**Kick-off: six-axis palletizing arm**

A packaging operator with several plants wants to take people off the end of its lines. It needs a six-axis robot arm on a floor pedestal, with the gripper for its first job: lifting box frames, 385 by 200 by 150 mm, 1 kg, closed on top, from a conveyor to a pallet. Its own fitters run and repair the machines, so motors and cables must be changeable on site with hand tools.

What it has to do:

- Carry 10 kg at a reach of 1,420 mm, from the base's turning axis to the wrist centre. The load's centre may lie 200 mm from the wrist centre and 80 mm off the tool's axis.
- Turn through at least 300° at the base, and make a loaded half turn in 1.5 s.
- Repeat a position within ±0.2 mm.
- Run 30,000 hours on its gears and bearings. Wearing parts may be changed sooner.
- Keep air lines to the tool clear of the boxes and of the moving arm.
- Meet IP54 and ISO 10218-1, including mechanical stops on the first three axes.

What it has to fit:

- Some plants have their own stands, with four M16 threads on a 250 mm square.
- The pedestal may take 650 by 650 mm of floor.
- The site hoists allow 150 kg for the arm alone. Arm and pedestal together may weigh 240 kg.
- Supply is 200 V three-phase, 1,000 W on average, and air at 5 bar. The control cabinet is a separate project.

We plan 1,500 a year at a works cost of 9,000 dollars each, without the cabinet. We are a machine builder with a sand foundry and a machine shop. We can hob spur gears, but we can't cut teeth for shafts that cross.

The designer's answer:

**What full stretch asks of the joints**

I split the reach into a 150 mm shoulder offset, a 600 mm upper arm, a 200 mm elbow offset and a 640 mm forearm: 150 + 600 + √(200² + 640²) = 1,420 mm. The wrist centre is then 1.27 m from the shoulder joint, J2. There 10 kg asks 10 × 9.81 × 1.27 = 125 N m, and every kilogram of arm at the wrist adds 12.5 N m. So the main links beyond J2 are aluminium castings.

At the wrist, the load asks 98 × 0.2 = 19.6 N m of J4 and J5, and 98 × 0.08 = 7.8 N m of J6.

A balancing spring at J2 is the first alternative. To take off 200 N m at a 100 mm lever it must pull 2 kN, through two more pivots that the plant's fitters would maintain. I leave it out and pay with a larger reducer. With the links' own weight, I estimate that full stretch takes nearly all of J2's 412 N m rating.

**Keeping the middle of J1 open**

A motor on J1's axis is simplest, but it closes the way for the cables. Outside the base, they would have to wind round it through 340°. I set the motor 93 mm to the side. A 28-tooth pinion drives a 96-tooth centre gear, and this turns a hollow cycloidal reducer. The 26 mm cable bundle rises through a steel tube with a 44 mm bore.

J2 and J3 have no cables through their centres, so their motors lie on the axes and plug straight into their reducers.

**A wrist that lets the hoses through**

Motors behind the elbow could drive J5 and J6 through nested tubes. The J4 spindle has a 48 mm bore round a 45 mm cable liner, so each tube would push its 70 mm bearings outward. Instead, both wrist motors sit in the right half of the forearm. Their 1.8 kg, 0.42 m out, costs J3 only 7.4 N m with the forearm level.

The wrist is held from the right side only. A fork would put a second bearing where the hoses pass. The price is an overhang of 68 mm from the middle of the J5 bearings, which adds up to 6.7 N m of tilt under 10 kg. The hoses leave the forearm on its centreline and enter a tool flange with a 40 mm bore.

For J4 to J6, three more cycloidal reducers would strain the cost aim. I use bought hypoid sets of 45, 50 and 30:1, each behind a spur pair from our own hobbing machine. A mitre pair turns J6's drive round the corner. Shims set the hypoid and mitre meshes.

**Motors against joints**

Cycloidal drives are taken at 0.8 efficiency and hypoids at 0.7.

- J1: 3.8 N m × 125 × 0.8 = 380, rated 370 N m.
- J2: 3.8 × 141 × 0.8 = 429, held to the reducer's 412 N m.
- J3: 2.0 × 126 × 0.8 = 202, rated 200 N m.
- J4: 1.2 × 67.5 × 0.7 = 57, held to 40 N m by gears and bearings.
- J5: 0.64 × 75 × 0.7 = 34, rated 33 N m. It also carries J6's torque, so the load asks at most 27.4 N m.
- J6: 0.64 × 45 × 0.7 = 20, held to 14 N m.

At 210°/s, J1's motor turns at 4,390 rpm, under its 5,000 rpm limit. Bending J5 also turns J6's gears. Where the two add, the controller must hold their sum to 5,000 × 6 / 45 = 667°/s.

**Castings, and what they ask for**

The links are hollow, with undercuts that steel cores can't leave. That rules out die casting, and 1,500 a year wouldn't repay its tools. All are sand-cast with drafted sides. The base is cast iron and the turret ductile iron, as their weight loads no lifting joint.

The upper arm and elbow housing are A356, heat-treated to T6 with a yield of at least 165 MPa. At J1's peak torque I estimate 116 MPa beside the arm's cable openings, still to be tested. Sand-cast A356-T6 endures only about 60 MPa over millions of cycles, so those edges must grow thicker, or the controller must hold J1's everyday torque to half its peak. Untreated A356 yields at about 85.

The arm's hubs drive by friction. At J2, eight M10 at 73 N m clamp about 36.5 kN each. With a friction of 0.12 at 50 mm they hold 1,750 N m, against a peak of 1,020. Hardened washers keep the heads from sinking in.

Flat covers and brackets are laser-cut, which needs no tools. The two rounded motor covers are moulded in ABS. The pedestal is a welded 220 mm tube with four ribs; its top is ground and drilled after welding, when it can no longer warp.

**Stopping when control fails**

J1 meets a steel post, left unhardened so that it bends in a crash and is replaced. J2 and J3 run cast lugs into polyurethane buffers. I estimate 360 J and 125 J at full speed, against buffer ratings of 395 J and 135 J that the supplier must confirm. A motor still driving at its peak adds 1,020 × 20 / 119 = 171 J at J2 and likewise 116 J at J3, past both ratings. Larger buffers and a horn to match are needed, or proof that power is cut before contact.

The J3 buffers push on a cast horn, 29 mm above the elbow's face. Standing straight on that face, its root would see an estimated 176 MPa, above yield, and might take a set. So an 11 mm foot spreads under both buffers. The weakest section is now where the horn is milled for them, 17 mm from the push. It is 21% weaker than the plain root, which gives 176 × 17 / 29 / 0.79 = 131 MPa. The foot weighs under 20 g and costs J2 about 0.1 N m.

**Gripping with the air that's there**

An electric vacuum pump would eat into the 1,000 W. An ejector behind the elbow makes vacuum from the site's air. At rest, a full load asks 98 N of the cups. At 210°/s and full reach, 10 kg also pulls sideways with 10 × 3.67² × 1.42 = 191 N, and at a friction of 0.5 it asks 98 + 191 / 0.5 = 480 N. Four 40 mm cups, each sealing on 36 mm, would hold only 4 × 1,018 mm² × 0.08 N/mm² = 326 N. So I use four 60 mm cups that seal on 54 mm and hold 4 × 2,290 × 0.08 = 733 N. The 1 kg frames ask a tenth of what a full load does.

**Cables as a wearing part**

The bundle twists ±170° over 500 mm at J1, and ±190° over 384 mm at J4. I estimate that the outside loops flex to radii of 38 mm at J2 and 32 mm at J3, where I would like 52. More length would make loops that catch. So every motor has plugs, clips hold the bundle on both sides of the first three joints, and the harness is a spare part. Its life at these radii is open: the cable maker must state it, or the clips must move.

**Building it and getting back in**

The J1 reducer goes into the turret, the base follows, and the unit is bolted to the pedestal. The J2 drive, upper arm, elbow, forearm and wrist come next, then the harness from the open connector box upward, then the covers.

J1 to J3's motors draw out with their gears once the covers are off and the arm is propped. J4's motor, pinion and plate come away together once the oil is drained and six M4 screws are out. The wrist comes off with both its motors after four M6; a hatch under the forearm reaches their plugs.

**Check against the brief**

- Reach: met, 1,420 mm.
- Payload of 10 kg: to be tested. J2 has almost no margin at full stretch, and a load centred 200 mm further out adds 19.6 N m. Its torque must be summed from the final weights, and the links lightened if it passes 412.
- Load offset: met for holding the load still, with 19.6 of 40 N m rated at J4, 27.4 of 33 at J5 and 7.8 of 14 at J6. The wrist's own weight, an estimated 3.5 kg within 100 mm of J5, adds at most 3.4 N m there: 30.8 of 33 in all. In motion: to be tested. J5's efficiency must be measured, and its ratio raised if that is too low.
- Base turn: met, 340° against 300°.
- Half turn in 1.5 s: to be tested; 180 / 210 = 0.86 s, plus starting and stopping.
- Repeatability: to be tested.
- 30,000 hours: to be tested. The wrist pinions' bearings reach (10.6 / 0.7)³ = 3,470 million turns at an estimated 0.7 kN, or about 35,000 h at half speed. Cycloidal ratings commonly stand for only 6,000 h, so J1 to J3 must be worked out from their mean load and speed.
- Air lines: to be tested. They are uncovered over the last 245 mm to the wrist. With this gripper J5 must stay within 85°, or the cup hoses touch the forearm. With the cups facing down, the forearm must therefore slope down at least 5°.
- IP54 and ISO 10218-1: to be tested. The J2 and J3 buffers are too small if a motor still drives into them. With power cut, I estimate 131 MPa in the J3 buffers' horn in a crash, against a yield of 165.
- Stand pattern: met, four 18 mm holes on a 250 mm square.
- Floor space: met, 560 by 560 mm of 650 by 650.
- Mass: met on estimate, 130 of 150 kg for the arm and 210 of 240 kg with pedestal, gripper and load.
- 200 V supply: met, with six 200 V three-phase motors. Average power, and the vacuum from 5 bar: to be tested.
- Lifting the box frames: to be tested. The cups' 733 N stands against 48 N at full speed and reach.
- Repair on site: to be tested with the plant's fitters.
- Cost: not costed. The hypoid sets, sand castings, iron base and laser-cut sheet serve it.

design.py (build123d, millimetres) builds the pieces and their assembly, and ends with product, the parts list, where each made piece names the folder of its shop programs. Its other words: bodies: what moves as one, the first standing still; joins: how the copies of a body hold; joints: a tree, each at 0 in the pose drawn; couples: gears, screws, belts and cables; order: each copy with the way it comes from, and how far; show: about six seconds of the product at work; stands: false if it is held, hung or bolted down; mounted: what a wall, door or bench holds; yearly: how many are made in a year; spec: the ratings, loads, sizes and flows of such a product; drives: what moves each axis; tools: tool points with their payload; harnesses: wires and cables with their ends, holds and runs, cut to length. Part 1 of 4:

FILE: design.py
"""Six-axis hollow-wrist palletizing arm, 10 kg at 1,420 mm, on its pedestal, with a four-cup vacuum gripper."""

import functools
import math
from bisect import bisect
from collections import namedtuple
from itertools import accumulate

from build123d import *


# Each link has its origin on its joint, with X forward, Y to the robot's left and Z up.
# An outline is a list of corners (u, v) or (u, v, radius), or a diameter. A profile is a list of (diameter, height).
# "way" is 1 where the tool or the screw's head is on the side of a face's normal, and -1 on the other side.


def level(z, x=0, y=0):
    """A face with u = X and v = Y that looks up."""
    return Plane((x, y, z), (1, 0, 0), (0, 0, 1))


def side(y, x=0, z=0):
    """A face with u = X and v = Z that looks to the right."""
    return Plane((x, y, z), (1, 0, 0), (0, -1, 0))


def cross(x, y=0, z=0):
    """A face with u = Y and v = Z that looks forward."""
    return Plane((x, y, z), (0, 1, 0), (1, 0, 0))


def at_spot(face, spot):
    return Plane(face.from_local_coords(spot), face.x_dir, face.z_dir)


def on(face, way=1, turn=0):
    """The place of a piece that stands on a face."""
    return face.location * Rot(0, 0, turn) * Rot(90 - 90 * way, 0, 0)


def polar(radius, angle, centre=(0, 0)):
    return centre[0] + radius * math.cos(math.radians(angle)), centre[1] + radius * math.sin(math.radians(angle))


def bolt_circle(diameter, count, start=0):
    return [polar(diameter / 2, start + 360 * k / count) for k in range(count)]


def oblong(u0, u1, v0, v1, radius=0):
    return [(u0, v0, radius), (u1, v0, radius), (u1, v1, radius), (u0, v1, radius)]


def square(width, radius=0):
    return oblong(-width / 2, width / 2, -width / 2, width / 2, radius)


def grid(us, vs):
    return [(u, v) for u in us for v in vs]


# What is machined into a piece
Holes = namedtuple("Holes", "face way spots d depth kind pitch", defaults=[None])  # through, flat, ream, ream fully, tap, tap through
Seat = namedtuple("Seat", "face way steps cored", defaults=[0])  # steps: (diameter, depth), and "fit" if finely bored
Spigot = namedtuple("Spigot", "face way steps cast")  # steps: (diameter, depth) from the end of a cast boss
Facing = namedtuple("Facing", "face way outline free", defaults=[True])  # free: nothing stands beside it
Pocket = namedtuple("Pocket", "face way outline depth")

Plate = namedtuple("Plate", "thickness outline holes windows", defaults=[(), ()])  # holes: (u, v, diameter)
Angle = namedtuple("Angle", "thickness foot upright foot_holes upright_holes", defaults=[(), ()])  # bent about X
Gear = namedtuple("Gear", "module teeth width bore hub", defaults=[()])
Motor = namedtuple("Motor", "square length pilot circle screw flange shaft reach seat brake cap plug mouth")  # mouth: the way its sockets look
Reducer = namedtuple("Reducer", "outside flange spigot neck bore output face hollow")
Hypoid = namedtuple("Hypoid", "head tip journal seat")
Buffer = namedtuple("Buffer", "across long thread stud radius y lead angles")  # tangent to its radius at each angle, its cap lead ahead of that

PITCH = {3: 0.5, 4: 0.7, 5: 0.8, 6: 1, 8: 1.25, 10: 1.5, 12: 1.75, 16: 2}
CLEARANCE = {3: 3.4, 4: 4.5, 5: 5.5, 6: 6.6, 8: 9, 10: 11, 12: 13.5, 16: 18}
CAP_HEAD = {3: (5.5, 2.5), 4: (7, 3), 5: (8.5, 4), 6: (10, 5), 8: (13, 6), 10: (16, 8), 12: (18, 10), 16: (24, 14)}  # ISO 4762: head, key
BUTTON_HEAD = {3: (5.7, 1.65, 2), 4: (7.6, 2.2, 2.5), 5: (9.5, 2.75, 3)}  # ISO 7380: head, height, key
WIDE_WASHER = {3: (3.2, 9, 0.8), 4: (4.3, 12, 1), 5: (5.3, 15, 1.2), 6: (6.4, 18, 1.6)}  # ISO 7093
KEY = {8: (2, 1), 9: (3, 1.4), 12: (4, 1.8), 14: (5, 2.3)}  # DIN 6885, by shaft: width, depth in the hub
END_SCREW = {8: 3, 9: 4, 12: 5, 14: 6}  # thread in a shaft's end


class Screws(namedtuple("Screws", "d length grip face way spots button", defaults=[False])):
    """A pattern of screws. Their thread begins at face, and their heads bear grip away from it."""

    def tapped(self, face=None, way=None, through=0):
        depth = through or math.ceil(self.length - self.grip + 1.5 * PITCH[self.d])
        return Holes(face or self.face, way or self.way, self.spots, self.d, depth, "tap through" if through else "tap")

    def clear(self, face=None, way=None):
        face, way = face or self.face, way or self.way
        return Holes(face.offset(way * self.grip), way, self.spots, CLEARANCE[self.d], self.grip, "through")

    def sunk(self, depth, face=None, way=None):
        face, way = face or self.face, way or self.way
        return Holes(face.offset(way * (self.grip + depth)), way, self.spots, math.floor(CAP_HEAD[self.d][0] + 1), depth, "flat")

    def cut(self):
        return [(*spot, CLEARANCE[self.d]) for spot in self.spots]

    def places(self):
        return [self.face.location * on(level(self.way * self.grip, *spot), self.way) for spot in self.spots]


# ---- Axes and pose
PEDESTAL_HEIGHT = 350
SHOULDER = (150, 450)
ARM_LENGTH = 600
ELBOW_OFFSET = 200
FOREARM_LENGTH = 640
WRIST_LENGTH = 100
POSE = {"J1": -133, "J2": -6, "J3": -14, "J4": 0, "J5": -82, "J6": 43}
TRAVEL = {"J1": (-170, 170), "J2": (-90, 160), "J3": (-70, 175), "J4": (-190, 190), "J5": (-140, 140), "J6": (-270, 270)}

TURRET = Pos(0, 0, PEDESTAL_HEIGHT) * Rot(0, 0, 180)
BASE = TURRET * Rot(0, 0, -POSE["J1"])
ARM = TURRET * Pos(SHOULDER[0], 0, SHOULDER[1]) * Rot(0, POSE["J2"], 0)
ELBOW = ARM * Pos(0, 0, ARM_LENGTH) * Rot(0, -POSE["J3"], 0)
FOREARM = ELBOW * Pos(0, 0, ELBOW_OFFSET) * Rot(POSE["J4"], 0, 0)
NOSE = FOREARM * Pos(FOREARM_LENGTH, 0, 0)
WRIST = NOSE * Rot(0, -90 - POSE["J5"], 0)
TOOL = WRIST * Rot(0, 0, POSE["J6"])

STOCK = 2.5  # on the cast faces that are machined
LEAD_IN = 0.5
PLAY = 0.04  # off a spigot that slides into its pilot
TIGHT = 0.02  # off a seat that grips a dowel or a large bearing, M6; half of it for a small one
SNUG = 0.01  # on a journal, k5
NIP = 0.2  # a shaft ends so far short of what is clamped on it
SHIM = 0.5  # as drawn; the fitter picks each from 0.3 to 0.7 in steps of 0.02: first those that set a mesh, then those that nip a bearing stack by 0.02
PROUD = 0.5  # the gap under a retainer, so that its screws squeeze the bearing's ring
DRAFT = 1.2  # degrees, on the deep castings
GASKET_SHEET, GASKET = 1, 0.8  # as cut, and squeezed
BACKLASH = 0.06  # modules, off each gear
CENTRE = [(0, 0)]

# ---- Bought drive parts
MAIN_MOTOR = Motor(square=90, length=175, pilot=80, circle=100, screw=6, flange=9, shaft=14, reach=36, seat=15, brake=42, cap=26, plug=18, mouth=(0, 0, 1))
J3_MOTOR = Motor(square=80, length=114, pilot=70, circle=90, screw=5, flange=7, shaft=14, reach=30, seat=15, brake=28, cap=20, plug=18, mouth=(0, 1, 3))
J4_MOTOR = Motor(square=60, length=146, pilot=50, circle=70, screw=5, flange=7, shaft=12, reach=33, seat=10, brake=34, cap=28, plug=12, mouth=(0, -1, 3))
WRIST_MOTOR = Motor(square=40, length=152, pilot=30, circle=46, screw=4, flange=5, shaft=8, reach=19, seat=9, brake=32, cap=22, plug=12, mouth=(1, 0, 0))
MOTOR_PILOT, ENCODER_CAP, ENCODER_PLUG = 2.5, 64, 11
J1_REDUCER = Reducer(outside=204, flange=54, spigot=160, neck=54, bore=152, output=132, face=61, hollow=58)
J2_REDUCER = Reducer(outside=190, flange=30, spigot=160, neck=50, bore=148, output=128, face=58, hollow=28)
J3_REDUCER = Reducer(outside=133, flange=22, spigot=112, neck=43, bore=104, output=88, face=50, hollow=28)
REDUCER_SPIGOT = 7
OUTPUT_PILOT = 4
MAIN_BEARING_WIDTH = 12
OUTPUT_SEAL = (12, 5)  # larger than the output, wide
DISC_WIDTH, DISC_LOBES, DISC_THROW, DISC_POSTS = 8, 39, 1.2, 8
REDUCTION = {"J1": 36.57, "J2": 141, "J3": 126, "J4": 45, "J5": 50, "J6": 30}
CORD = 2  # of the O-rings
CORD_GROOVE = (2.7, 1.5)  # wide, deep
SPIGOT_RINGS = [reducer.spigot - 2 * CORD_GROOVE[1] for reducer in (J2_REDUCER, J3_REDUCER)]
OUTPUT_RINGS, TUBE_RING = {"J1": 62, "J2": 78, "J3": 48}, 52  # bores of the O-rings under the reducers' output faces and the cable tube's flange
# bore, outside, width
CENTRE_BEARING, J4_BEARING, J5_BEARING, J6_BEARING = (65, 85, 10), (70, 90, 10), (50, 65, 7), (60, 90, 13)
SHAFT_BEARING, CROSS_BEARING = (12, 37, 12), (20, 32, 7)
CENTRE_BALL_D = 5.5
SHAFT_SEAT_D, CROSS_SEAT_D = SHAFT_BEARING[1] - TIGHT / 2, CROSS_BEARING[1] - TIGHT / 2
J1_SEAL, J4_SEAL, LINER_SEAL, J5_SEAL, J6_SEAL = (50, 62, 7), (75, 87, 6), (45, 55, 4), (55, 63, 5), (70, 80, 5)
LINER_BUSH = (45, 50, 10)
INPUT_GEAR = [(14, 0), (26, 0), (26, 22), (18, 26), (18, 47), (25, 47), (25, 59), (11, 59), (11, 50), (6.6, 50), (6.6, 15), (14, 15)]  # no teeth
ABUTMENT, SHOULDER_BORE = 18, 30  # bear on a shaft bearing's inner and outer ring
CROSS_ABUTMENT, CROSS_SHOULDER_BORE = 23.5, 29
SHIM_RINGS = {"Pinion shim": (SHOULDER_BORE, SHAFT_BEARING[1]), "J4 hub shim": (J4_BEARING[0], 75), "J5 hub shim": (J5_BEARING[0], 55),
              "J6 hub shim": (CROSS_BEARING[0], 24), "Cross bearing shim": (CROSS_SHOULDER_BORE, CROSS_BEARING[1])}

# ---- Spur gears
J1_PINION = Gear(1.5, 28, MAIN_MOTOR.seat, MAIN_MOTOR.shaft)
CENTRE_GEAR = Gear(1.5, 96, 14, 58, hub=((70, 16), (CENTRE_BEARING[0] + SNUG, 26)))
J4_PINION = Gear(1.5, 36, J4_MOTOR.seat, J4_MOTOR.shaft)
J4_WHEEL = Gear(1.5, 54, 10, 9, hub=((ABUTMENT, 16.5),))
J4_WHEEL_CUTS = [Holes(level(0), -1, bolt_circle(48, 6), 16, J4_WHEEL.width, "through")]
WRIST_PINION = Gear(0.8, 24, WRIST_MOTOR.seat, WRIST_MOTOR.shaft)
WRIST_WHEEL = Gear(0.8, 36, 8, 9, hub=((ABUTMENT, 13.5),))


def centres(pinion, wheel):
    return pinion.module * (pinion.teeth + wheel.teeth) / 2


def swung(outline, angle, centre=(0, 0)):
    """The outline turned about its origin, and moved to centre."""
    return [(*polar(v, angle + 90, polar(u, angle, centre)), *radius) for u, v, *radius in outline]


def sector(near, far, half):
    """The outline of a piece of a ring that reaches half degrees to each side of the u axis."""
    wide = math.cos(math.radians(half))
    return [(*polar(near, -half), 2), (*polar(far, -half), 2), (far / wide, 0, far - 16), (*polar(far, half), 2), (*polar(near, half), 2), (near / wide, 0, near - 16)]


def by_buffers(buffer, centre, outline):
    """An outline at each of a joint's two buffers: u runs outward from the middle of the seat, and v toward the cap."""
    return [swung([(buffer.radius + u, s * (buffer.long - buffer.lead - v), *radius) for u, v, *radius in outline], angle, centre)
            for s, angle in zip((1, -1), buffer.angles)]


def buffer_seats(buffer, centre):
    return [Plane((x, buffer.y, z), (0, 1, 0), (u - x, 0, v - z)) for (x, z), (u, v) in by_buffers(buffer, centre, [(0, 0), (0, 1)])]


def horn(buffer, centre):
    """The outline of the cast horn that stands between the two buffers."""
    inner, outer = -buffer.across / 2 - 3, buffer.across / 2 - 1
    one, other = by_buffers(buffer, centre, [(inner, STOCK, 3), (outer, STOCK, 3), (outer, -HORN_BACK, 3)])
    return [*one, *other[::-1]]


def horn_foot(buffer, centre):
    """The outline of the J3 horn's foot, which spreads under the buffers and passes the reducer."""
    one, other = by_buffers(buffer, centre, [(-8, 14.5, 3), (9, 14.5, 3), (11, -2, 3)])
    return [*one] + [*other[::-1]]


def horn_seats(buffer, centre):
    wide = buffer.across / 2 + 10
    return [Pocket(side(HORN_END), 1, outline, buffer.across + 2) for outline in by_buffers(buffer, centre, oblong(-wide, wide, 0, 0.7 * buffer.long, 9.5))]


def horn_threads(buffer, centre):
    return [Holes(seat, 1, CENTRE, buffer.thread, buffer.stud + 2, "tap") for seat in buffer_seats(buffer, centre)]


def zero_hole(face, way=1):
    """One of a pair that stands in line across a joint at its zero, and takes the two pins of the mastering gauge"""
    return Holes(face, way, CENTRE, 3, 4, "ream fully")


def shim(outside, bore, screws, more=()):
    return Plate(SHIM, outside, [*screws.cut(), *more, *[(0, 0, bore)] * bool(bore)])


def spacer(outside, bore, length):
    return [(outside - 0.6, 0), (outside, 0.3), (outside, length - 0.3), (outside - 0.6, length)], [(bore, 0), (bore, length)]


def retainer(outside, bore, seal, thickness):
    """The profiles of a ring that squeezes a pair of bearings and carries their lip seal."""
    outer = [(outside - 1, 0), (outside - 3 * PLAY, LEAD_IN), (outside - 3 * PLAY, thickness - LEAD_IN), (outside - 1, thickness)]
    return outer, [(bore, 0), (bore, thickness - seal[2]), (seal[1], thickness - seal[2]), (seal[1], thickness - LEAD_IN), (seal[1] + 1, thickness)]


def ring_seat(bore, under=OUTPUT_PILOT):
    """The step of a seat in which a face O-ring lies."""
    return bore + 2 * CORD, under + CORD_GROOVE[1]


def motor_screws(motor, length, face, way, count=4, start=45):
    return Screws(motor.screw, length, motor.flange, face, way, bolt_circle(motor.circle, count, start))


def end_screw(shaft, length, face, way):
    """The screw that holds a gear on a shaft's end, through a wide washer."""
    return Screws(END_SCREW[shaft], length, WIDE_WASHER[END_SCREW[shaft]][2], face, way, CENTRE, button=True)


# ---- Bought fittings: thread, its length, hexagon, its height, barrel, its height, (bore, its depth)
SIGHT_GLASS = (16, 8, 22, 4, 20, 5, (15, 1))
AIR_INLET = (12, 14, 15, 5, 12, 12, (6, 26))
BOARD_POST = (3, 4, 5.5, 8, 5, 8, (3, 6))
PLUG_D, PLUG_PITCH, PLUG_LENGTH = 8, 1, 8  # DIN 906 plug, drawn without its taper

# ---- Pedestal, in the base's frame
FOOT_WIDTH, FOOT_HEIGHT = 283, 17
FOOT_WASHER = (17, 30, 3)  # ISO 7089
FOOT_BOLTS = Screws(16, 35, FOOT_HEIGHT - 2 + FOOT_WASHER[2], level(0), 1, grid((-125, 125), (-125, 125)))
BIG_DOWEL, FOOT_DOWELS = (12, 24), [(0, -120), (0, 120)]
ANCHORS = [*grid((-240, 240), (-240, 240)), *bolt_circle(430, 4)]  # at the corners and at the ribs' tips
FLOOR_PLATE = Plate(20, square(560, 10), [(*spot, 18) for spot in ANCHORS])
TOP_PLATE, TOP_FACE = Plate(20, square(FOOT_WIDTH, 18)), 19.5  # ground flat after welding
TOP_PLATE_CUTS = [FOOT_BOLTS.tapped(level(TOP_FACE), through=TOP_FACE), Holes(level(TOP_FACE), 1, FOOT_DOWELS, BIG_DOWEL[0] - TIGHT, BIG_DOWEL[1] / 2, "ream fully")]
COLUMN_D, COLUMN_WALL = 220, 6
COLUMN_FOOT = FLOOR_PLATE.thickness - PEDESTAL_HEIGHT
COLUMN_LENGTH = -COLUMN_FOOT - TOP_FACE
COLUMN_DRAIN = Holes(cross(0, 0, 14).rotated((0, 0, 45)).offset(COLUMN_D / 2), 1, CENTRE, 6, COLUMN_WALL + 1, "through")
RIB = Plate(12, [(0, 8), (8, 0), (80, 0), (80, 115, 40), (26, COLUMN_LENGTH), (8, COLUMN_LENGTH), (0, COLUMN_LENGTH - 8)])

# ---- Base
BASE_TOP, BASE_DECK, BASE_BACK = 215, 190, -120
BASE_ROWS = [(FOOT_HEIGHT - 1, 256, 66), (24, 241, 58), (42, 233, 54), (208, 216, 50), (213, 214, 49), (BASE_TOP, 209, 47)]  # z, width, corner
BASE_ROOM = [(-30, 214, 44), (BASE_DECK - 14, 191, 44), (BASE_DECK - STOCK, 170, 36)]
BASE_PAD = (184, 202)  # wide, high
BASE_WINDOW = oblong(-78, 78, 58, 174, 10)
FIXTURE_HOLES = grid((-98, 98), (-130, 130))
J1_FACE = 272
J1_OUTPUT_SCREWS = Screws(10, 35, BASE_TOP - OUTPUT_PILOT - BASE_DECK, level(BASE_TOP - OUTPUT_PILOT), -1, bolt_circle(106, 8, 22.5))
TUBE_SCREWS = Screws(5, 14, 5, level(BASE_DECK), -1, bolt_circle(66, 4, 45))
CABLE_TUBE = ([(78, -5), (78, 0), (J1_SEAL[0], 0), (J1_SEAL[0], 161), (48, 164)], [(47, -5), (44, -3.5), (44, 163), (46, 164)])
CABLE_TUBE_CUTS = [TUBE_SCREWS.clear(level(0))]
TUBE_BUSH = [(44, -3), (50, -3), (52, 0), (47, 0), (44.7, 1.5), (44.7, 9), (43, 11), (40, 11), (38, 8), (38, 1)]  # in the tube's lower mouth
J1_DRAIN = Holes(side(109, 0, 201), -1, CENTRE, PLUG_D, PLUG_LENGTH + 3, "tap", PLUG_PITCH)  # from under the reducer
BASE_DRILLINGS = [J1_DRAIN, Holes(J1_DRAIN.face, -1, CENTRE, PLUG_D - PLUG_PITCH, 82, "through"), zero_hole(cross(109, 0, 203))]

# ---- Hard stops, 1 to 3 degrees past the controller's limits.
# The J1 post bears the drive's peak torque unharmed. In a crash at full speed it bends 15 mm at 33 kN, and is then replaced.
STOP_ANGLE, STOP_RADIUS, STOP_FOOT = 45, 115, 22
STOP_DOWEL_PROUD = 3.5  # so little that the post lifts off it under the turret
STOP_POST = Plate(20, [(s * u, v, radius) for s in (1, -1) for u, v, radius in ((34, -1, 0), (34, STOP_FOOT, 0), (10, STOP_FOOT, 3), (8, 76, 2))[::s]])
STOP_PLAN = [(s * u, v, 2) for s in (1, -1) for u, v in ((27, -10.5), (33, -4), (33, 10.5))[::s]]
STOP_AT = level(BASE_TOP, *polar(STOP_RADIUS, STOP_ANGLE)).rotated((0, 0, STOP_ANGLE + 90))
STOP_SCREWS = Screws(12, 40, STOP_FOOT, STOP_AT, 1, [(-22, 0), (22, 0)])
STOP_POST_CUTS = [Facing(level(0), -1, STOP_PLAN), Holes(level(0), -1, STOP_SCREWS.spots, CLEARANCE[12], STOP_FOOT, "through"),
                  Holes(level(0), -1, CENTRE, BIG_DOWEL[0], STOP_DOWEL_PROUD + 0.5, "ream")]
STOP_LUG = swung([(98, -7.5), (124, -11.5, 3), (124, 11.5, 3), (98, 7.5)], STOP_ANGLE + 180)
# J2 and J3 run end-on into buffers, which stand back to back on a cast horn
HORN_END, HORN_BACK = -98, 4  # y of its end, and the metal behind the outer edge of each seat
J2_BUFFER = Buffer(across=45, long=50, thread=8, stud=10, radius=119, y=-75.5, lead=9, angles=(208, 262))
J3_BUFFER = Buffer(across=30, long=40, thread=6, stud=10, radius=83, y=-83, lead=6, angles=(2, 73))

# ---- Connector box and its plate
BOX_DEPTH, BOX_WALL = 66, 6
BOX_OUTLINE = oblong(-90, 90, 34, 198, 18)
BOX_SCREWS = Screws(6, 70, GASKET + BOX_DEPTH - 7, cross(BASE_BACK), -1, grid((-77, 77), (47, 185)))
PANEL_X = BASE_BACK - BOX_DEPTH - 2 * GASKET
PANEL_THICKNESS = 4
PANEL_BACK = PANEL_X - PANEL_THICKNESS
PANEL_OUTLINE = oblong(-88, 88, 36, 196, 16)
PANEL_SCREWS = Screws(4, 12, GASKET + PANEL_THICKNESS, cross(PANEL_X + GASKET), -1, grid((-56, 56), (42, 190)))
BOX_GASKET = Plate(GASKET_SHEET, PANEL_OUTLINE, [*PANEL_SCREWS.cut(), *BOX_SCREWS.cut()],
                   [[(s * y, z, 6) for s in (1, -1) for y, z in ((44, 43), (81, 62), (81, 170), (44, 189))[::s]]])
SOCKET_SPOTS = [(-32, 162), (-32, 90)]  # power, signal
SOCKET_FLANGE, SOCKET_HOOD, SOCKET_INSERT, SOCKET_HOLES = (93, 43, 4), (73, 43, 28), (58, 33, 14), (83, 32)  # size 10 B
SOCKET_LEVER = (75.6, 35, 14, 10)  # over its arms, from the pivots to the grip, off the plate, deep
SOCKET_SCREWS = Screws(4, 8, SOCKET_FLANGE[2], cross(PANEL_BACK), -1, [
    (y + i * SOCKET_HOLES[0] / 2, z + j * SOCKET_HOLES[1] / 2) for y, z in SOCKET_SPOTS for i, j in grid((-1, 1), (-1, 1))])
BATTERY_SPOT, BATTERY_WIDTH, BATTERY_INSIDE, BATTERY_OUTSIDE, BATTERY_EAR = (48, 139), 56, 84, 24, 35
BATTERY_SCREWS = Screws(4, 8, 4, cross(PANEL_BACK), -1, [polar(BATTERY_EAR, a, BATTERY_SPOT) for a in (90, 270)])
AIR_SPOT, EARTH_SPOT = (26, 51), (-70, 126)
LOCK_WASHER = (4.3, 8, 1)  # DIN 6798
EARTH_SCREW = Screws(4, 6, LOCK_WASHER[2], cross(PANEL_X), 1, [EARTH_SPOT])
BOARD_SPOT, BOARD_SIZE, BOARD_HOLES, STANDOFF = (48, 79), (56, 40, 1.6), grid((-24, 24), (-16, 16)), 8
BOARD_SCREWS = Screws(3, 6, BOARD_SIZE[2], cross(PANEL_X + STANDOFF), 1, [(BOARD_SPOT[0] + u, BOARD_SPOT[1] + v) for u, v in BOARD_HOLES])
SHELF_Y, SHELF_Z, SHELF_CLIP = -12, 70, (10, 100)
SHELF_SCREWS = Screws(4, 8, 3 + LOCK_WASHER[2], cross(PANEL_X), 1, [(SHELF_Y + u, SHELF_Z - 16) for u in (-9, 9)])
CONNECTOR_PLATE = Plate(PANEL_THICKNESS, PANEL_OUTLINE, PANEL_SCREWS.cut(), [
    *(oblong(y - 30, y + 30, z - 17.5, z + 17.5, 2) for y, z in SOCKET_SPOTS),
    *(oblong(y - 28.5, y + 28.5, z - 28.5, z + 28.5, 4) for y, z in [BATTERY_SPOT])])
CONNECTOR_PLATE_CUTS = [
    *(s.tapped(level(PANEL_THICKNESS), 1, PANEL_THICKNESS) for s in (SOCKET_SCREWS, BATTERY_SCREWS, EARTH_SCREW, SHELF_SCREWS, BOARD_SCREWS)),
    Holes(level(PANEL_THICKNESS), 1, [AIR_SPOT], 12, PANEL_THICKNESS, "tap through", 1)]
BOX_CUTS = [
    Facing(level(0), 1, BOX_OUTLINE), Facing(level(-BOX_DEPTH), -1, BOX_OUTLINE),
    BOX_SCREWS.sunk(7, level(GASKET)), BOX_SCREWS.clear(level(GASKET)), PANEL_SCREWS.tapped(level(-BOX_DEPTH))]
BASE_CUTS = [
    Facing(level(0), -1, square(FOOT_WIDTH)), Facing(level(BASE_DECK), -1, 130, free=False), Seat(level(BASE_DECK), -1, [ring_seat(TUBE_RING, 0)], cored=44),
    TUBE_SCREWS.tapped(), *(Holes(level(0), -1, spots, d, FOOT_HEIGHT, "through") for spots, d in ((FOOT_BOLTS.spots, CLEARANCE[16]), (FIXTURE_HOLES, CLEARANCE[6]))),
    Holes(level(0), -1, FOOT_DOWELS, BIG_DOWEL[0], BIG_DOWEL[1] / 2 + 0.5, "ream"),
    Facing(level(BASE_TOP), 1, square(BASE_ROWS[-1][1])), STOP_SCREWS.tapped(), Holes(STOP_AT, 1, CENTRE, BIG_DOWEL[0] - TIGHT, BIG_DOWEL[1] - STOP_DOWEL_PROUD, "ream"),
    Seat(level(BASE_TOP), 1, [(J1_REDUCER.output, OUTPUT_PILOT, "fit"), ring_seat(OUTPUT_RINGS["J1"]), (J1_REDUCER.hollow, 18),
                              (J1_SEAL[0] + 0.1, BASE_TOP - BASE_DECK + 1)], cored=44),
    Holes(J1_OUTPUT_SCREWS.face, 1, J1_OUTPUT_SCREWS.spots, CLEARANCE[10], J1_OUTPUT_SCREWS.grip, "through"),
    Holes(level(FOOT_HEIGHT + 1), 1, FOOT_BOLTS.spots, 34, 3, "flat"),
    *(Facing(cross(x), -1, oblong(-104, 104, 30, 214, 10), free=False) for x in (BASE_BACK - STOCK, BASE_BACK)), BOX_SCREWS.tapped()]

# ---- Cable clips: rubber-lined, DIN 3016
TRUNK_D, ARM_BUNDLE_D = 26, 22
CLIP_WIDTH, CLIP_BAND, CLIP_TAB, CLIP_SCREW = 15, 2, 9, 12
CLIP_NUT = (8, 6.2)  # ISO 7040 M5: across flats, high
SHELF = Angle(3, [(18, 24, 3), (-18, 24, 3)], [(18, 112, 3), (-18, 112, 3)], [(u, 16, CLEARANCE[4]) for u in (-9, 9)], [(*SHELF_CLIP, CLEARANCE[5])])
SHELF_AT = on(cross(PANEL_X, SHELF_Y, SHELF_Z), turn=180)

# ---- Turret
DECK = 350
TURRET_PROFILE = [(0, J1_FACE - STOCK), (203, J1_FACE - STOCK), (205, 295), (240, 300), (250, 306), (252, 322), (250, 340), (242, 345), (0, 345)]
TURRET_PARTING = 322
J1_MOTOR_X = -centres(J1_PINION, CENTRE_GEAR)
J1_MOTOR_PAD = oblong(J1_MOTOR_X - 52, 36, -50, 50, 14)
BRACKET_PAD = oblong(-18, 30, -112, -30, 8)
J1_GEAR_Z = DECK - MAIN_MOTOR.reach
GEAR_ROOM_D, GEAR_ROOM_TOP = 153, 330
CENTRE_FLOAT = 0.3  # over the upper centre bearing, whose outer ring slides into the turret, H7
J2_FACE, J2_MOTOR_FACE = -46, -21
SHOULDER_WALL = [(40, 310), (140, 310, 20), (246, 400, 70), (246, 546, 96), (54, 546, 96), (54, 420), (40, 390, 30)]
SHOULDER_RIB = [(J2_MOTOR_FACE - 5, 340), (85, 340), (J2_MOTOR_FACE - 5, 480)]
SHOULDER_RIB_X = (60, 80)
EYEBOLT_AT, EYEBOLT_STUD = level(545, 190, -33.5), 17
J1_CASE_SCREWS = Screws(10, 55, 41, level(J1_FACE), -1, bolt_circle(182, 8, 22.5))
J1_MOTOR_SCREWS = motor_screws(MAIN_MOTOR, 16, level(DECK, J1_MOTOR_X), 1)
J1_PINION_SCREW = end_screw(MAIN_MOTOR.shaft, 12, level(J1_GEAR_Z, J1_MOTOR_X), -1)._replace(button=False)
CENTRE_GEAR_SCREWS = Screws(5, 16, 8, level(J1_GEAR_Z).rotated((0, 0, 180 / CENTRE_GEAR.teeth)), 1, bolt_circle(84, 6))
CENTRE_GEAR_CUTS = [CENTRE_GEAR_SCREWS.sunk(6, level(0)), CENTRE_GEAR_SCREWS.clear(level(0))]
SLEEVE_FOOT = J1_FACE - 4
INPUT_SLEEVE = [(54, 0), (65 + SNUG, 0), (65 + SNUG, 10), (70, 10), (70, 36), (96, 36), (96, 46), (58 - PLAY, 46), (58 - PLAY, 50),
                (54, 50)]  # the reducer's input gear, without its teeth
SLEEVE_THREADS = CENTRE_GEAR_SCREWS.tapped(level(J1_GEAR_Z - SLEEVE_FOOT), through=10)
J2_CASE_SCREWS = Screws(8, 45, J2_REDUCER.flange, side(J2_FACE, *SHOULDER), 1, bolt_circle(175, 12, 15))
J2_MOTOR_SCREWS = motor_screws(MAIN_MOTOR, 16, side(J2_MOTOR_FACE, *SHOULDER), -1)
J2_INPUT_SCREW = Screws(6, 50, 35, side(J2_MOTOR_FACE - MAIN_MOTOR.reach, *SHOULDER), 1, CENTRE)
BRACKET_X, BRACKET_CLIPS = -17.5, ((22, 140), (146, 25))
SHOULDER_CLIP_TURN = -60  # it sends the J2 loop outward, round the upper arm's hub
BRACKET_SCREWS = Screws(5, 12, 3, level(DECK), 1, [(BRACKET_X + 24, -50), (BRACKET_X + 24, -100)])
BRACKET_FINGER, FINGER_TIE, STAY_Y = 162, 68, 95  # it holds the J1 motor's leads and the shoulder cover's stay, and backs that cover against a knock
STAY_SCREWS = Screws(4, 8, 3, cross(BRACKET_X), 1, [(STAY_Y + u, DECK + BRACKET_CLIPS[0][1]) for u in (-6, 6)])
BRACKET_TIE = (58, 85)  # keeps the arm's bundle clear of the upper arm
TURRET_BRACKET = Angle(3, [(76, 11, 2), (174, 11, 3), (174, 40, 3), (36, 40, 3)],
                       [(76, 150, 6), (-BRACKET_FINGER, 150, 8), (-BRACKET_FINGER, 130, 8), (10, 130, 6), (36, 90, 6)],
                       [*((-y, x - BRACKET_X, CLEARANCE[5]) for x, y in BRACKET_SCREWS.spots), (*BRACKET_CLIPS[1], CLEARANCE[5])],
                       [(*BRACKET_CLIPS[0], CLEARANCE[5]), *((u - FINGER_TIE, BRACKET_CLIPS[0][1], 6) for u in (-5.5, 5.5)),
                        *((BRACKET_TIE[0] + u, BRACKET_TIE[1], 6) for u in (-8, 8)), *((-y, z - DECK, d) for y, z, d in STAY_SCREWS.cut())])
TURRET_BRACKET_AT = on(level(DECK, BRACKET_X), turn=-90)
BOOT_NECK, BOOT_LIP = 60, (66, 2)  # it closes the cable tube
BOOT = [(54, 0), (BOOT_LIP[0], 0), BOOT_LIP, (BOOT_NECK, BOOT_LIP[1]), (BOOT_NECK, 10), (TRUNK_D + 5, 44), (TRUNK_D + 5, 52), (TRUNK_D + 1, 52), (TRUNK_D + 1, 43), (54, 9)]
BOOT_FLANGE, BOOT_SCREWS = square(70, 8), Screws(4, 10, 3, level(DECK), 1, bolt_circle(78, 4, 45))
J1_VENT = Holes(level(TURRET_PROFILE[-1][1], 16, 64), 1, CENTRE, PLUG_D, 15, "tap through", PLUG_PITCH)  # in the gear room's roof
TURRET_PLUGS, TURRET_PLUG_Y = grid((51, -51), [285]), 83
J2_PLUGS = [polar(68, a, SHOULDER) for a in (90, 270)]

# ---- Shoulder cover
COVER_WALL, COVER_ROOF = 3, 579
SHOULDER_COVER = [(207, 544, 22), (207, 392, 50), (182, 343, 40), (136, 320, 40), (-50, 324, 120), (-118, 340, 40),
                  (-161, 398, 60), (-161, 522, 34), (-92, COVER_ROOF, 24), (10, COVER_ROOF, 24), (62, 545, 40)]
SHOULDER_COVER_FACE = [(188, 506, 8), (188, 398, 34), (168, 358, 24), (130, 340, 24), (-48, 344, 100), (-106, 358, 24),
                       (-142, 405, 44), (-142, 498, 8), (-92, 512, 20), (10, 511, 20), (62, 507, 20)]
SHOULDER_COVER_ROWS = [(J2_MOTOR_FACE, 0), (144, 4), (152, 7), (156, 12)]  # y, how far the outline is drawn in
SHOULDER_COVER_TOP = 166
SHOULDER_COVER_RIM = [(240, J2_MOTOR_FACE), (82, J2_MOTOR_FACE), (50, 85), (-200, 85)]  # x, y
DECK_FLAT = 128
COVER_FRONT_SCREWS = Screws(5, 12, COVER_WALL, side(J2_MOTOR_FACE), -1, [(219, 424), (219, 476)])
COVER_RIM_SCREW = Screws(5, 12, COVER_WALL, side(DECK_FLAT), -1, [(-10, 312)])
ROOF_DRAFT = SHOULDER_COVER_ROWS[1][1] / (SHOULDER_COVER_ROWS[1][0] - J2_MOTOR_FACE)
STAY_AT = Plane((BRACKET_X, STAY_Y, COVER_ROOF - COVER_WALL - ROOF_DRAFT * (STAY_Y - J2_MOTOR_FACE)), (0, -1, ROOF_DRAFT), (0, -ROOF_DRAFT, -1))  # under the roof
COVER_STAY = Angle(3, [(12, 27, 4), (-12, 27, 4)], [(12, 91, 4), (-12, 91, 4)])
COVER_ROOF_SCREW = Screws(4, 8, COVER_WALL, STAY_AT, -1, [(3, 19)], button=True)  # in a slot from the rim
COVER_STAY_CUTS = [pattern.tapped(Plane(STAY_AT.location.inverse() * pattern.face.location), through=COVER_STAY.thickness) for pattern in (STAY_SCREWS, COVER_ROOF_SCREW)]
TURRET_CUTS = [
    Facing(level(J1_FACE), -1, 206),
    Seat(level(J1_FACE), -1, [(J1_REDUCER.spigot, REDUCER_SPIGOT + 1, "fit")], cored=GEAR_ROOM_D),
    Seat(level(GEAR_ROOM_TOP), -1, [(CENTRE_BEARING[1], CENTRE_BEARING[2] + CENTRE_FLOAT, "fit"), (78, 11)], cored=50),
    J1_CASE_SCREWS.tapped(),
    Facing(level(DECK), 1, oblong(J1_MOTOR_X - 56, 38, -118, 56, 10), free=False),
    Seat(level(DECK), 1, [(J1_SEAL[1], J1_SEAL[2], "fit"), (56, 10)], cored=50),
    Seat(level(DECK, J1_MOTOR_X), 1, [(MAIN_MOTOR.pilot, 3, "fit"), (50, 45)]),
    J1_MOTOR_SCREWS.tapped(), BRACKET_SCREWS.tapped(), J1_VENT,
    Pocket(level(DECK), 1, oblong(J1_MOTOR_X - 68, J1_MOTOR_X - 48, -60, 60, 9.5), 40),
    Facing(EYEBOLT_AT, 1, 28, free=False), Holes(EYEBOLT_AT, 1, CENTRE, 10, EYEBOLT_STUD + 3, "tap"),
    Facing(side(J2_FACE, *SHOULDER), 1, 200, free=False),
    Seat(side(J2_FACE, *SHOULDER), 1, [(J2_REDUCER.spigot, REDUCER_SPIGOT + 1, "fit"), (MAIN_MOTOR.pilot, 29, "fit")], cored=74),
    J2_CASE_SCREWS.tapped(), *horn_seats(J2_BUFFER, SHOULDER),
    Facing(side(J2_MOTOR_FACE, *SHOULDER), -1, square(108, 12), free=False), J2_MOTOR_SCREWS.tapped(),
    Holes(side(J2_MOTOR_FACE), -1, J2_PLUGS, PLUG_D, 17, "tap through", PLUG_PITCH),
    Holes(side(TURRET_PLUG_Y + 12), -1, TURRET_PLUGS, 12, 12, "flat"), Holes(side(TURRET_PLUG_Y), -1, TURRET_PLUGS, PLUG_D, PLUG_LENGTH + 2, "tap", PLUG_PITCH),
    Holes(side(TURRET_PLUG_Y), -1, TURRET_PLUGS, 5, 30, "through"),
    COVER_FRONT_SCREWS.tapped(), COVER_RIM_SCREW.tapped()]
TURRET_DRILLINGS = [*horn_threads(J2_BUFFER, SHOULDER), BOOT_SCREWS.tapped(), zero_hole(cross(103, 0, 283)), zero_hole(cross(246, -33, SHOULDER[1]))]

# ---- Upper arm
HUB_FACE, ARM_INNER, ARM_PARTING, ARM_WALL = -100, -102, -114, 8
# height, half width, y of the outer side, how full the outer side is
ARM_ROWS = [(0, 100, -146, 5), (30, 95, -146, 5), (75, 78, -148, 4), (117, 66, -157, 3), (163, 56, -173, 2.6), (217, 50, -183, 2.4),
            (300, 48, -185, 2.4), (400, 48, -179, 2.4), (450, 49, -168, 2.6), (490, 51, -157, 2.8), (550, 56, -144, 4), (ARM_LENGTH, 58, -142, 5)]
CORE_HOLES, CORE_HOLE_D, CAP_D = [(0, 175), (0, 315), (0, 455)], 32, 38
ARM_WINDOWS = [oblong(-15, 15, 128, 222, 14), oblong(-34, -4, 385, 470, 14)]
ARM_LUGS, LUG_FACE = [swung(sector(101, 131, 21), 90), swung(sector(70, 92, 15), 270, (0, ARM_LENGTH))], -69  # they strike the buffers
ARM_FIXTURE_HOLES = [(-72, 0), (72, 0), (-16, ARM_LENGTH - 50), (16, ARM_LENGTH - 50)]
J2_END_CAP, J3_END_CAP = (0, 75, 7), (0, 45, 7)
ARM_CLIP_FACE, ARM_CLIPS = -158, [(20, 100), (-22, 505)]
# The hubs pass their torque by friction: the M10 are tightened to 73 N m and the M8 to 37, on washers that keep their heads from sinking into the casting
HUB_WASHER = {10: (10.5, 20, 2), 8: (8.4, 16, 1.6)}  # ISO 7089, hardened to 300 HV
J2_OUTPUT_SCREWS = Screws(10, 45, 28 + HUB_WASHER[10][2], side(HUB_FACE - OUTPUT_PILOT), 1, bolt_circle(100, 8, 22.5))
J3_OUTPUT_SCREWS = Screws(8, 40, 26 + HUB_WASHER[8][2], side(HUB_FACE - OUTPUT_PILOT, 0, ARM_LENGTH), 1, bolt_circle(66, 8, 22.5))
J2_HUB_HOLES, J3_HUB_HOLES = (s._replace(grip=s.grip - HUB_WASHER[s.d][2]).clear() for s in (J2_OUTPUT_SCREWS, J3_OUTPUT_SCREWS))
ARM_CUTS = [
    Facing(side(HUB_FACE), -1, 168, free=False), Seat(side(HUB_FACE), -1, [(J2_REDUCER.output, OUTPUT_PILOT, "fit"), ring_seat(OUTPUT_RINGS["J2"])], cored=70),
    Facing(side(HUB_FACE, 0, ARM_LENGTH), -1, 108, free=False),
    Seat(side(HUB_FACE, 0, ARM_LENGTH), -1, [(J3_REDUCER.output, OUTPUT_PILOT, "fit"), ring_seat(OUTPUT_RINGS["J3"])], cored=40),
    *(Seat(side(ARM_INNER + 1, *spot), -1, [(CAP_D + 1, 3), (CORE_HOLE_D, 12)], cored=26) for spot in CORE_HOLES),
    Seat(side(-150), 1, [(124, 18), (J2_END_CAP[1], 18 + J2_END_CAP[2], "fit")], cored=70), J2_HUB_HOLES,
    Seat(side(-146, 0, ARM_LENGTH), 1, [(86, 16), (J3_END_CAP[1], 16 + J3_END_CAP[2], "fit")], cored=38), J3_HUB_HOLES,
    Holes(side(ARM_CLIP_FACE), 1, ARM_CLIPS, 5, CLIP_SCREW, "tap"), Holes(side(HUB_FACE), -1, ARM_FIXTURE_HOLES, CLEARANCE[5], 48, "through")]
ARM_ZEROS = [zero_hole(cross(ARM_ROWS[0][1] + 0.5, ARM_PARTING)), zero_hole(cross(-ARM_ROWS[-1][1] - 0.5, ARM_PARTING, ARM_LENGTH), -1)]

# ---- Elbow housing
J3_FACE, J3_MOTOR_FACE = -54, -26
CASE_BACK, CASE_FRONT, CASE_HALF, CASE_FLOOR = 80, 192, 60, 144
CASE_ROWS = [(CASE_BACK - 5, 290, 240), (142, 290, 240), (CASE_FRONT + 5, 263, 227)]  # x, top, top of the sides
ELBOW_PARTING = side(J3_MOTOR_FACE)
CASE_ROOM_D, CASE_LOFT = 99, [(s * y, z, 8) for s in (1, -1) for y, z in ((44, 205), (44, 244), (23, 274))[::s]]
CASE_VAULT = [(s * y, z, 3) for s in (1, -1) for y, z in ((40, 232), (51, 241), (23, 281))[::s]]  # thins the roof ahead of the rear plate's screws
ELBOW_WALL = [(-68, -68, 68), (40, -68), (50, -78, 6), (62, -64, 6), (86, -64), (86, 84), (-34, 84, 10), (-68, 30, 40)]
NECK, NECK_LEFT = [(78, -64, 4), (133, -62, 6), (133, -10, 8), (188, 46, 6), (184, 60, 4), (78, 60, 4)], 45
NECK_ROOM = [(88, -54, 6), (125, -54, 6), (125, -7, 12), (176, 45, 3), (174, 53, 3), (100, 53, 6)]
MOTOR_BAY, MOTOR_BAY_LEFT = [(CASE_BACK - 3, 56), (184, 56), (192, 150), (CASE_BACK - 3, 150)], 32
MOTOR_BAY_ROOM = oblong(88, 170, 78, 143, 4)
CABLE_BAY = oblong(88, 170, 62, 90, 4)
J4_PINION_AT = (144, ELBOW_OFFSET - 26)
J4_MESH = 250  # direction from the pinion to the motor
J4_MOTOR_AT = polar(centres(J4_PINION, J4_WHEEL), J4_MESH, J4_PINION_AT)
J4_RING_X, J4_SHOULDER_X, J4_BEARING_X = 158, 161, (164, 174)
J4_RETAINER_X, J4_RETAINER_D = J4_BEARING_X[1] + J4_BEARING[2], 112
J4_RETAINER = retainer(J4_RETAINER_D, 84, J4_SEAL, CASE_FRONT - J4_RETAINER_X)
J4_RETAINER_SCREWS = Screws(4, 12, PROUD + 3.5, cross(J4_RETAINER_X - PROUD, 0, ELBOW_OFFSET), 1, bolt_circle(101, 8))
J4_RETAINER_CUTS = [J4_RETAINER_SCREWS.sunk(4.5, level(-PROUD)), J4_RETAINER_SCREWS.clear(level(-PROUD))]
J3_CASE_SCREWS = Screws(5, 35, J3_REDUCER.flange, side(J3_FACE), 1, bolt_circle(123, 12, 15))
J3_MOTOR_SCREWS = motor_screws(J3_MOTOR, 16, side(J3_MOTOR_FACE), -1)
J3_INPUT_SCREW = J2_INPUT_SCREW._replace(face=side(J3_MOTOR_FACE - J3_MOTOR.reach))
ELBOW_CLIP_AT = at_spot(level(84, 41, J3_MOTOR_FACE).rotated((DRAFT, 0, 0)), (0, -19))  # on top of the wall
LEAD_HOLE = Holes(cross(CASE_BACK, 16, 70), -1, CENTRE, 16, 12, "through")  # for the J4 motor's leads
LEAD_BUSH = [(13, 2), (20, 2), (20, 0), (16.6, 0), (16.6, -7), (15, -8), (13, -8)]
SIGHT_GLASS_AT, CASE_PLUGS, NECK_CAP_AT = (131, 224), [(102, 224), (99, 176)], (138, 34)
J3_PLUGS = [polar(49, a) for a in (90, 270)]  # grease out and in
BLANKING_SCREW = Screws(5, 8, WIDE_WASHER[5][2], side(NECK_LEFT), -1, [(117, 0)], button=True)  # in a thread for the user's equipment
EQUIPMENT_THREADS = [Holes(side(NECK_LEFT), -1, [(87, 40)], 5, 10, "tap"), Holes(side(NECK_LEFT), -1, [(103, 29)], 4, 9, "tap through"),
                     Holes(cross(CASE_BACK - 3, 24, 85), -1, CENTRE, 4, 12, "tap through")]
GUARD_SCREWS = Screws(4, 10, 1.5, side(90), -1, [(108, 150), (177, 94)])
GUARD_CORNER = (185, 161)
GUARD = Angle(1.5, [(85, 75, 3), (0, 75, 3)], [(85, 28, 3), (0, 28, 3)], [(GUARD_CORNER[0] - x, GUARD_CORNER[1] - z, d) for x, z, d in GUARD_SCREWS.cut()])
STRAP_SCREW = Screws(5, 14, 5, side(62), -1, [(90, 152)])
STRAP_X = 46
STRAP = Angle(STRAP_SCREW.grip, [(8, 53, 3), (-8, 53, 3)], [(8, 90, 3), (-8, 90, 3)], [(0, STRAP_SCREW.spots[0][0] - STRAP_X, CLEARANCE[5])], [(0, 61, 5), (0, 73, 5)])
ELBOW_COVER = [(67, 57, 12), (-64, 57, 59), (-64, -61, 59), (67, -61, 12)]
ELBOW_COVER_DEPTH, ELBOW_COVER_EDGE = 121, 9
ELBOW_COVER_NOTCH = (37, 55, 40)  # from x, to x, deep
ELBOW_COVER_SCREWS = Screws(4, 10, COVER_WALL, side(J3_MOTOR_FACE), -1, [(28, 70), (-20, 70), (49, -69)])
REAR_THICKNESS = 3
REAR_X = CASE_BACK - GASKET - REAR_THICKNESS
REAR_SCREWS = Screws(4, 10, CASE_BACK - REAR_X, cross(CASE_BACK), -1, [(-20, 281), (20, 281), (-52, 236), (52, 236), (-50, 166), (50, 166)], button=True)
LINER_SCREWS = Screws(3, 8, GASKET + 4, cross(REAR_X, 0, ELBOW_OFFSET), -1, bolt_circle(62, 4, 45), button=True)
EJECTOR_AT, EJECTOR_SIZE = (-14, 126), (62, 28, 18)
EJECTOR_SCREWS = Screws(3, 25, REAR_SCREWS.grip + EJECTOR_SIZE[2] - 2, cross(CASE_BACK), -1, [(EJECTOR_AT[0] + u, EJECTOR_AT[1]) for u in (-25, 25)])
REAR_PLATE = Plate(REAR_THICKNESS, [(-25, 289, 8), (25, 289, 8), (59, 240, 8), (59, 166, 8), (32, 132, 8), (32, 106, 6), (-59, 106, 6), (-59, 240, 8)],
                   [*REAR_SCREWS.cut(), *EJECTOR_SCREWS.cut(), (0, ELBOW_OFFSET, LINER_SEAL[0] + 1)])
REAR_PLATE_CUTS = [LINER_SCREWS.tapped(level(REAR_THICKNESS, 0, ELBOW_OFFSET), 1, REAR_THICKNESS)]
REAR_GASKET = Plate(GASKET_SHEET, REAR_PLATE.outline, [*REAR_PLATE.holes[:-1], (0, ELBOW_OFFSET, CASE_ROOM_D - 3)])

LINER_GASKET = Plate(GASKET_SHEET, 74, [*LINER_SCREWS.cut(), (0, 0, LINER_SEAL[0] + 1)])
LINER = ([(72, -4), (74, -3), (74, 0), (LINER_SEAL[0], 0), (LINER_SEAL[0], 132), (43.5, 134)], [(46, -4), (40, -1), (40, 133), (42, 134)])
LINER_CUTS = [LINER_SCREWS.clear(level(0))]
LINER_AT = LINER_SCREWS.face.offset(-GASKET)

# ---- J4 pinion housing and gear cover, drawn on the elbow's right face
GEARBOX = [(94, 226, 10), (194, 226, 10), (194, 130, 20), (168, 62, 10), (80, 62, 10), (80, 150, 30)]
GEARBOX_FACE = [(75, 52, 28), (202, 52, 10), (202, 248, 10), (75, 248, 10)]  # its wide corner passes the buffers' horn
GEARBOX_PLATE, GEAR_COVER_FLANGE, GEAR_COVER_HEIGHT = 12, 6, 32
GEAR_ROOM = [(107, 221, 40), (191, 221, 46), (191, 155, 40), (141, 72, 30), (84, 86, 30)]
GEARBOX_SCREWS = Screws(4, 25, GEARBOX_PLATE + GEAR_COVER_FLANGE - 0.5, side(-CASE_HALF), 1, [(101, 219), (177, 220), (183, 120), (161, 69), (86, 68), (86, 156)])
J4_MOTOR_SCREWS = motor_screws(J4_MOTOR, 16, side(-CASE_HALF, *J4_MOTOR_AT), -1)
J4_GEAR_Y = -CASE_HALF - J4_MOTOR.reach
J4_PINION_SCREW = end_screw(J4_MOTOR.shaft, 10, side(J4_GEAR_Y, *J4_MOTOR_AT), 1)
J4_WHEEL_SCREW = end_screw(J4_WHEEL.bore, 10, side(J4_GEAR_Y, *J4_PINION_AT), 1)
J4_HYPOID = Hypoid(head=9, tip=24, journal=2 * SHAFT_BEARING[2], seat=J4_WHEEL.hub[0][1])
CARTRIDGE_D, CARTRIDGE_FLANGE, CARTRIDGE_NOSE, CARTRIDGE_LIP = 44, 64, 10, 2.5
CARTRIDGE_NECK, CARTRIDGE_LENGTH = CARTRIDGE_NOSE + GEARBOX_PLATE + SHIM, CARTRIDGE_LIP + J4_HYPOID.journal + SHIM
CARTRIDGE = ([(CARTRIDGE_D - 1, 0), (CARTRIDGE_D - TIGHT, LEAD_IN), (CARTRIDGE_D - TIGHT, CARTRIDGE_NECK), (CARTRIDGE_FLANGE, CARTRIDGE_NECK), (CARTRIDGE_FLANGE, CARTRIDGE_LENGTH)],
             [(SHOULDER_BORE, 0), (SHOULDER_BORE, CARTRIDGE_LIP), (SHAFT_SEAT_D, CARTRIDGE_LIP), (SHAFT_SEAT_D, CARTRIDGE_LENGTH - 0.3), (37.6, CARTRIDGE_LENGTH)])
KEEPER_THICKNESS = 3
CARTRIDGE_SCREWS = Screws(4, 16, SHIM + CARTRIDGE_LENGTH - CARTRIDGE_NECK + KEEPER_THICKNESS, side(-CASE_HALF - GEARBOX_PLATE, *J4_PINION_AT), 1, bolt_circle(54, 4), button=True)
CARTRIDGE_CUTS = [Holes(level(CARTRIDGE_LENGTH), 1, CARTRIDGE_SCREWS.spots, CLEARANCE[4], CARTRIDGE_LENGTH - CARTRIDGE_NECK, "through")]
CARTRIDGE_SHIM = shim(CARTRIDGE_FLANGE, CARTRIDGE_D + 0.5, CARTRIDGE_SCREWS)  # sets the pinion's mounting distance
J4_KEEPER = Plate(KEEPER_THICKNESS, CARTRIDGE_FLANGE, [*CARTRIDGE_SCREWS.cut(), (0, 0, SHOULDER_BORE)])
HYPOID_D, HYPOID_TOOTH = 12, 2  # the pinions are drawn at their root cones, without the teeth that stand on them
PINION_HOUSING_CUTS = [
    Facing(level(GEARBOX_PLATE), 1, GEARBOX),
    Seat(level(GEARBOX_PLATE, *J4_PINION_AT), 1, [(CARTRIDGE_D, GEARBOX_PLATE + 3, "fit")]),
    CARTRIDGE_SCREWS.tapped(level(GEARBOX_PLATE, *J4_PINION_AT), through=GEARBOX_PLATE + STOCK),
    Seat(level(GEARBOX_PLATE, *J4_MOTOR_AT), 1, [(J4_MOTOR.pilot, GEARBOX_PLATE + 3, "fit")], cored=44),
    Holes(level(GEARBOX_PLATE), 1, GEARBOX_SCREWS.spots, CLEARANCE[4], GEARBOX_PLATE + STOCK, "through"),
    Facing(level(0), -1, GEARBOX), J4_MOTOR_SCREWS.tapped(level(0, *J4_MOTOR_AT), through=GEARBOX_PLATE)]
GEAR_COVER_CUTS = [Facing(level(0), -1, GEARBOX), GEARBOX_SCREWS.sunk(1, level(-GEARBOX_PLATE)),
                   Holes(level(GEAR_COVER_FLANGE - 0.5), 1, GEARBOX_SCREWS.spots, CLEARANCE[4], GEAR_COVER_FLANGE - 0.5, "through")]
ELBOW_CUTS = [
    Facing(side(J3_FACE), 1, 136, free=False),
    Seat(side(J3_FACE), 1, [(J3_REDUCER.spigot, REDUCER_SPIGOT + 1, "fit"), (J3_MOTOR.pilot, 32, "fit")], cored=64),
    J3_CASE_SCREWS.tapped(), *horn_seats(J3_BUFFER, CENTRE[0]),
    Facing(side(-CASE_HALF), 1, GEARBOX_FACE, free=False),
    Seat(side(-CASE_HALF, *J4_PINION_AT), 1, [(CARTRIDGE_D, CARTRIDGE_NOSE + 4, "fit"), (22, 34)]), GEARBOX_SCREWS.tapped(),
    Facing(side(J3_MOTOR_FACE), -1, square(94, 12), free=False), J3_MOTOR_SCREWS.tapped(), ELBOW_COVER_SCREWS.tapped(),
    Holes(side(J3_MOTOR_FACE), -1, J3_PLUGS, PLUG_D, 20, "tap through", PLUG_PITCH), GUARD_SCREWS.tapped(), STRAP_SCREW.tapped(),
    Holes(side(CASE_HALF), -1, [SIGHT_GLASS_AT], 16, 24, "tap through", 1.5), Holes(side(CASE_HALF), -1, CASE_PLUGS, PLUG_D, 20, "tap through", PLUG_PITCH),
    BLANKING_SCREW.tapped(through=9), Seat(side(NECK_LEFT, *NECK_CAP_AT), -1, [(CORE_HOLE_D, 9)], cored=26),
    Facing(cross(CASE_FRONT), 1, oblong(-64, 62, 140, 268)),
    Seat(cross(CASE_FRONT, 0, ELBOW_OFFSET), 1, [(J4_RETAINER_D, CASE_FRONT - J4_RETAINER_X + PROUD, "fit"), (J4_BEARING[1] - TIGHT, CASE_FRONT - J4_BEARING_X[0], "fit"),
                                                 (85, CASE_FRONT - J4_SHOULDER_X + 1)], cored=80), J4_RETAINER_SCREWS.tapped(),
    Facing(cross(CASE_BACK), -1, oblong(-72, 72, 105, 300, 10), free=False), Facing(LEAD_HOLE.face, -1, 22, free=False),
    REAR_SCREWS.tapped(), EJECTOR_SCREWS.tapped(through=8), LEAD_HOLE]
ELBOW_DRILLINGS = [*horn_threads(J3_BUFFER, CENTRE[0]), Holes(ELBOW_CLIP_AT, 1, CENTRE, 5, CLIP_SCREW, "tap"), *EQUIPMENT_THREADS,
                   zero_hole(cross(ELBOW_WALL[0][0], -32), -1), zero_hole(level(CASE_ROWS[0][1], 134))]

# ---- J4 spindle and ring gear, both from the ring's seat
FOREARM_BACK = 203
SPINDLE_SHOULDER, SPINDLE_FLANGE, SPINDLE_FACE, SPINDLE_PILOT = J4_RETAINER_X - J4_RING_X, 35, FOREARM_BACK - J4_RING_X, 60
SPINDLE = ([(69, SHIM), (J4_BEARING[0] + SNUG, SHIM + LEAD_IN), (J4_BEARING[0] + SNUG, SPINDLE_SHOULDER), (74, SPINDLE_SHOULDER), (J4_SEAL[0], SPINDLE_SHOULDER + 1.5),
            (J4_SEAL[0], SPINDLE_FLANGE), (103, SPINDLE_FLANGE), (104, SPINDLE_FLANGE + 0.5), (104, SPINDLE_FACE),
            (SPINDLE_PILOT - PLAY, SPINDLE_FACE), (SPINDLE_PILOT - PLAY, 48.5), (SPINDLE_PILOT - 1, 49)],
           [(48, SHIM), (48, SPINDLE_FLANGE), (LINER_BUSH[1] - TIGHT, SPINDLE_FLANGE), (LINER_BUSH[1] - TIGHT, SPINDLE_FACE - LEAD_IN), (51, SPINDLE_FACE),
            (LINER_SEAL[1], SPINDLE_FACE), (LINER_SEAL[1], 48.5), (56, 49)])
SPINDLE_SCREWS = Screws(5, 14, 4.5, cross(FOREARM_BACK), -1, bolt_circle(90, 8, 22.5))
J4_RING_SCREWS = Screws(4, 12, SHIM + 4, cross(J4_RING_X + SHIM), -1, bolt_circle(59, 8))
SPINDLE_CUTS = [J4_RING_SCREWS.tapped(level(SHIM)), SPINDLE_SCREWS.sunk(5.5, level(SPINDLE_FACE)), SPINDLE_SCREWS.clear(level(SPINDLE_FACE))]
J4_RING = [(70 + PLAY, -5.5), (75, -5.5), (75, -1), (96, -1), (96, 8), (76, 8), (72, 4), (48, 4), (48, 0), (70 + PLAY, 0)]
J4_RING_SHIM = shim(69.5, 48, J4_RING_SCREWS)  # sets the backlash

# ---- Forearm
FOREARM_HALF, FOREARM_WALL = 52, 6
MOUTH_X, MOUTH_D, FOREARM_END, FOREARM_INNER = 395, 48, 496, -30
FOREARM_ROWS = [(FOREARM_BACK - STOCK, -52, 26), (222, -53, 26), (335, -103, 10), (MOUTH_X, -103, 10)]  # x, right side, its chamfer
MOTOR_ROOM = [(-36, -45, 4), (-36, 45, 4), (-91, 45, 4), (-96.5, 39, 4), (-96.5, -39, 4), (-91, -45, 4)]
FLANGE_INNER, FLANGE_OUTER, FLANGE_THICKNESS = -18, -130, 10
WRIST_FLANGE = [(FLANGE_INNER, -52, 3), (FLANGE_INNER, 52, 3), (FLANGE_OUTER, 52, 8), (FLANGE_OUTER, -52, 8)]
FOREARM_WINDOW = oblong(408, 476, -38, 38, 10)
HOSE_BUSH = [(44, 3), (52, 3), (54, 0), (MOUTH_D + 0.6, 0), (MOUTH_D + 0.6, -8), (MOUTH_D - 1, -10), (44, -10), (41, -8), (41, 1)]
TIE_BAR, TIE_HORN = (304, 34, 10), 26  # x, y, diameter
FOREARM_COVER_SCREWS = Screws(4, 8, 2, side(FOREARM_INNER), -1, grid((430, 476), (-47, 47)))
FOREARM_COVER = Plate(2, oblong(401, 484, -52, 52, 5), FOREARM_COVER_SCREWS.cut())
HATCH_WINDOW = oblong(286, 382, -49, 9, 10)  # under the wrist motors' plugs and the cable tie
HATCH_SCREWS = Screws(4, 8, 2, level(-FOREARM_HALF), -1, grid((298, 370), (-55, 15)), button=True)
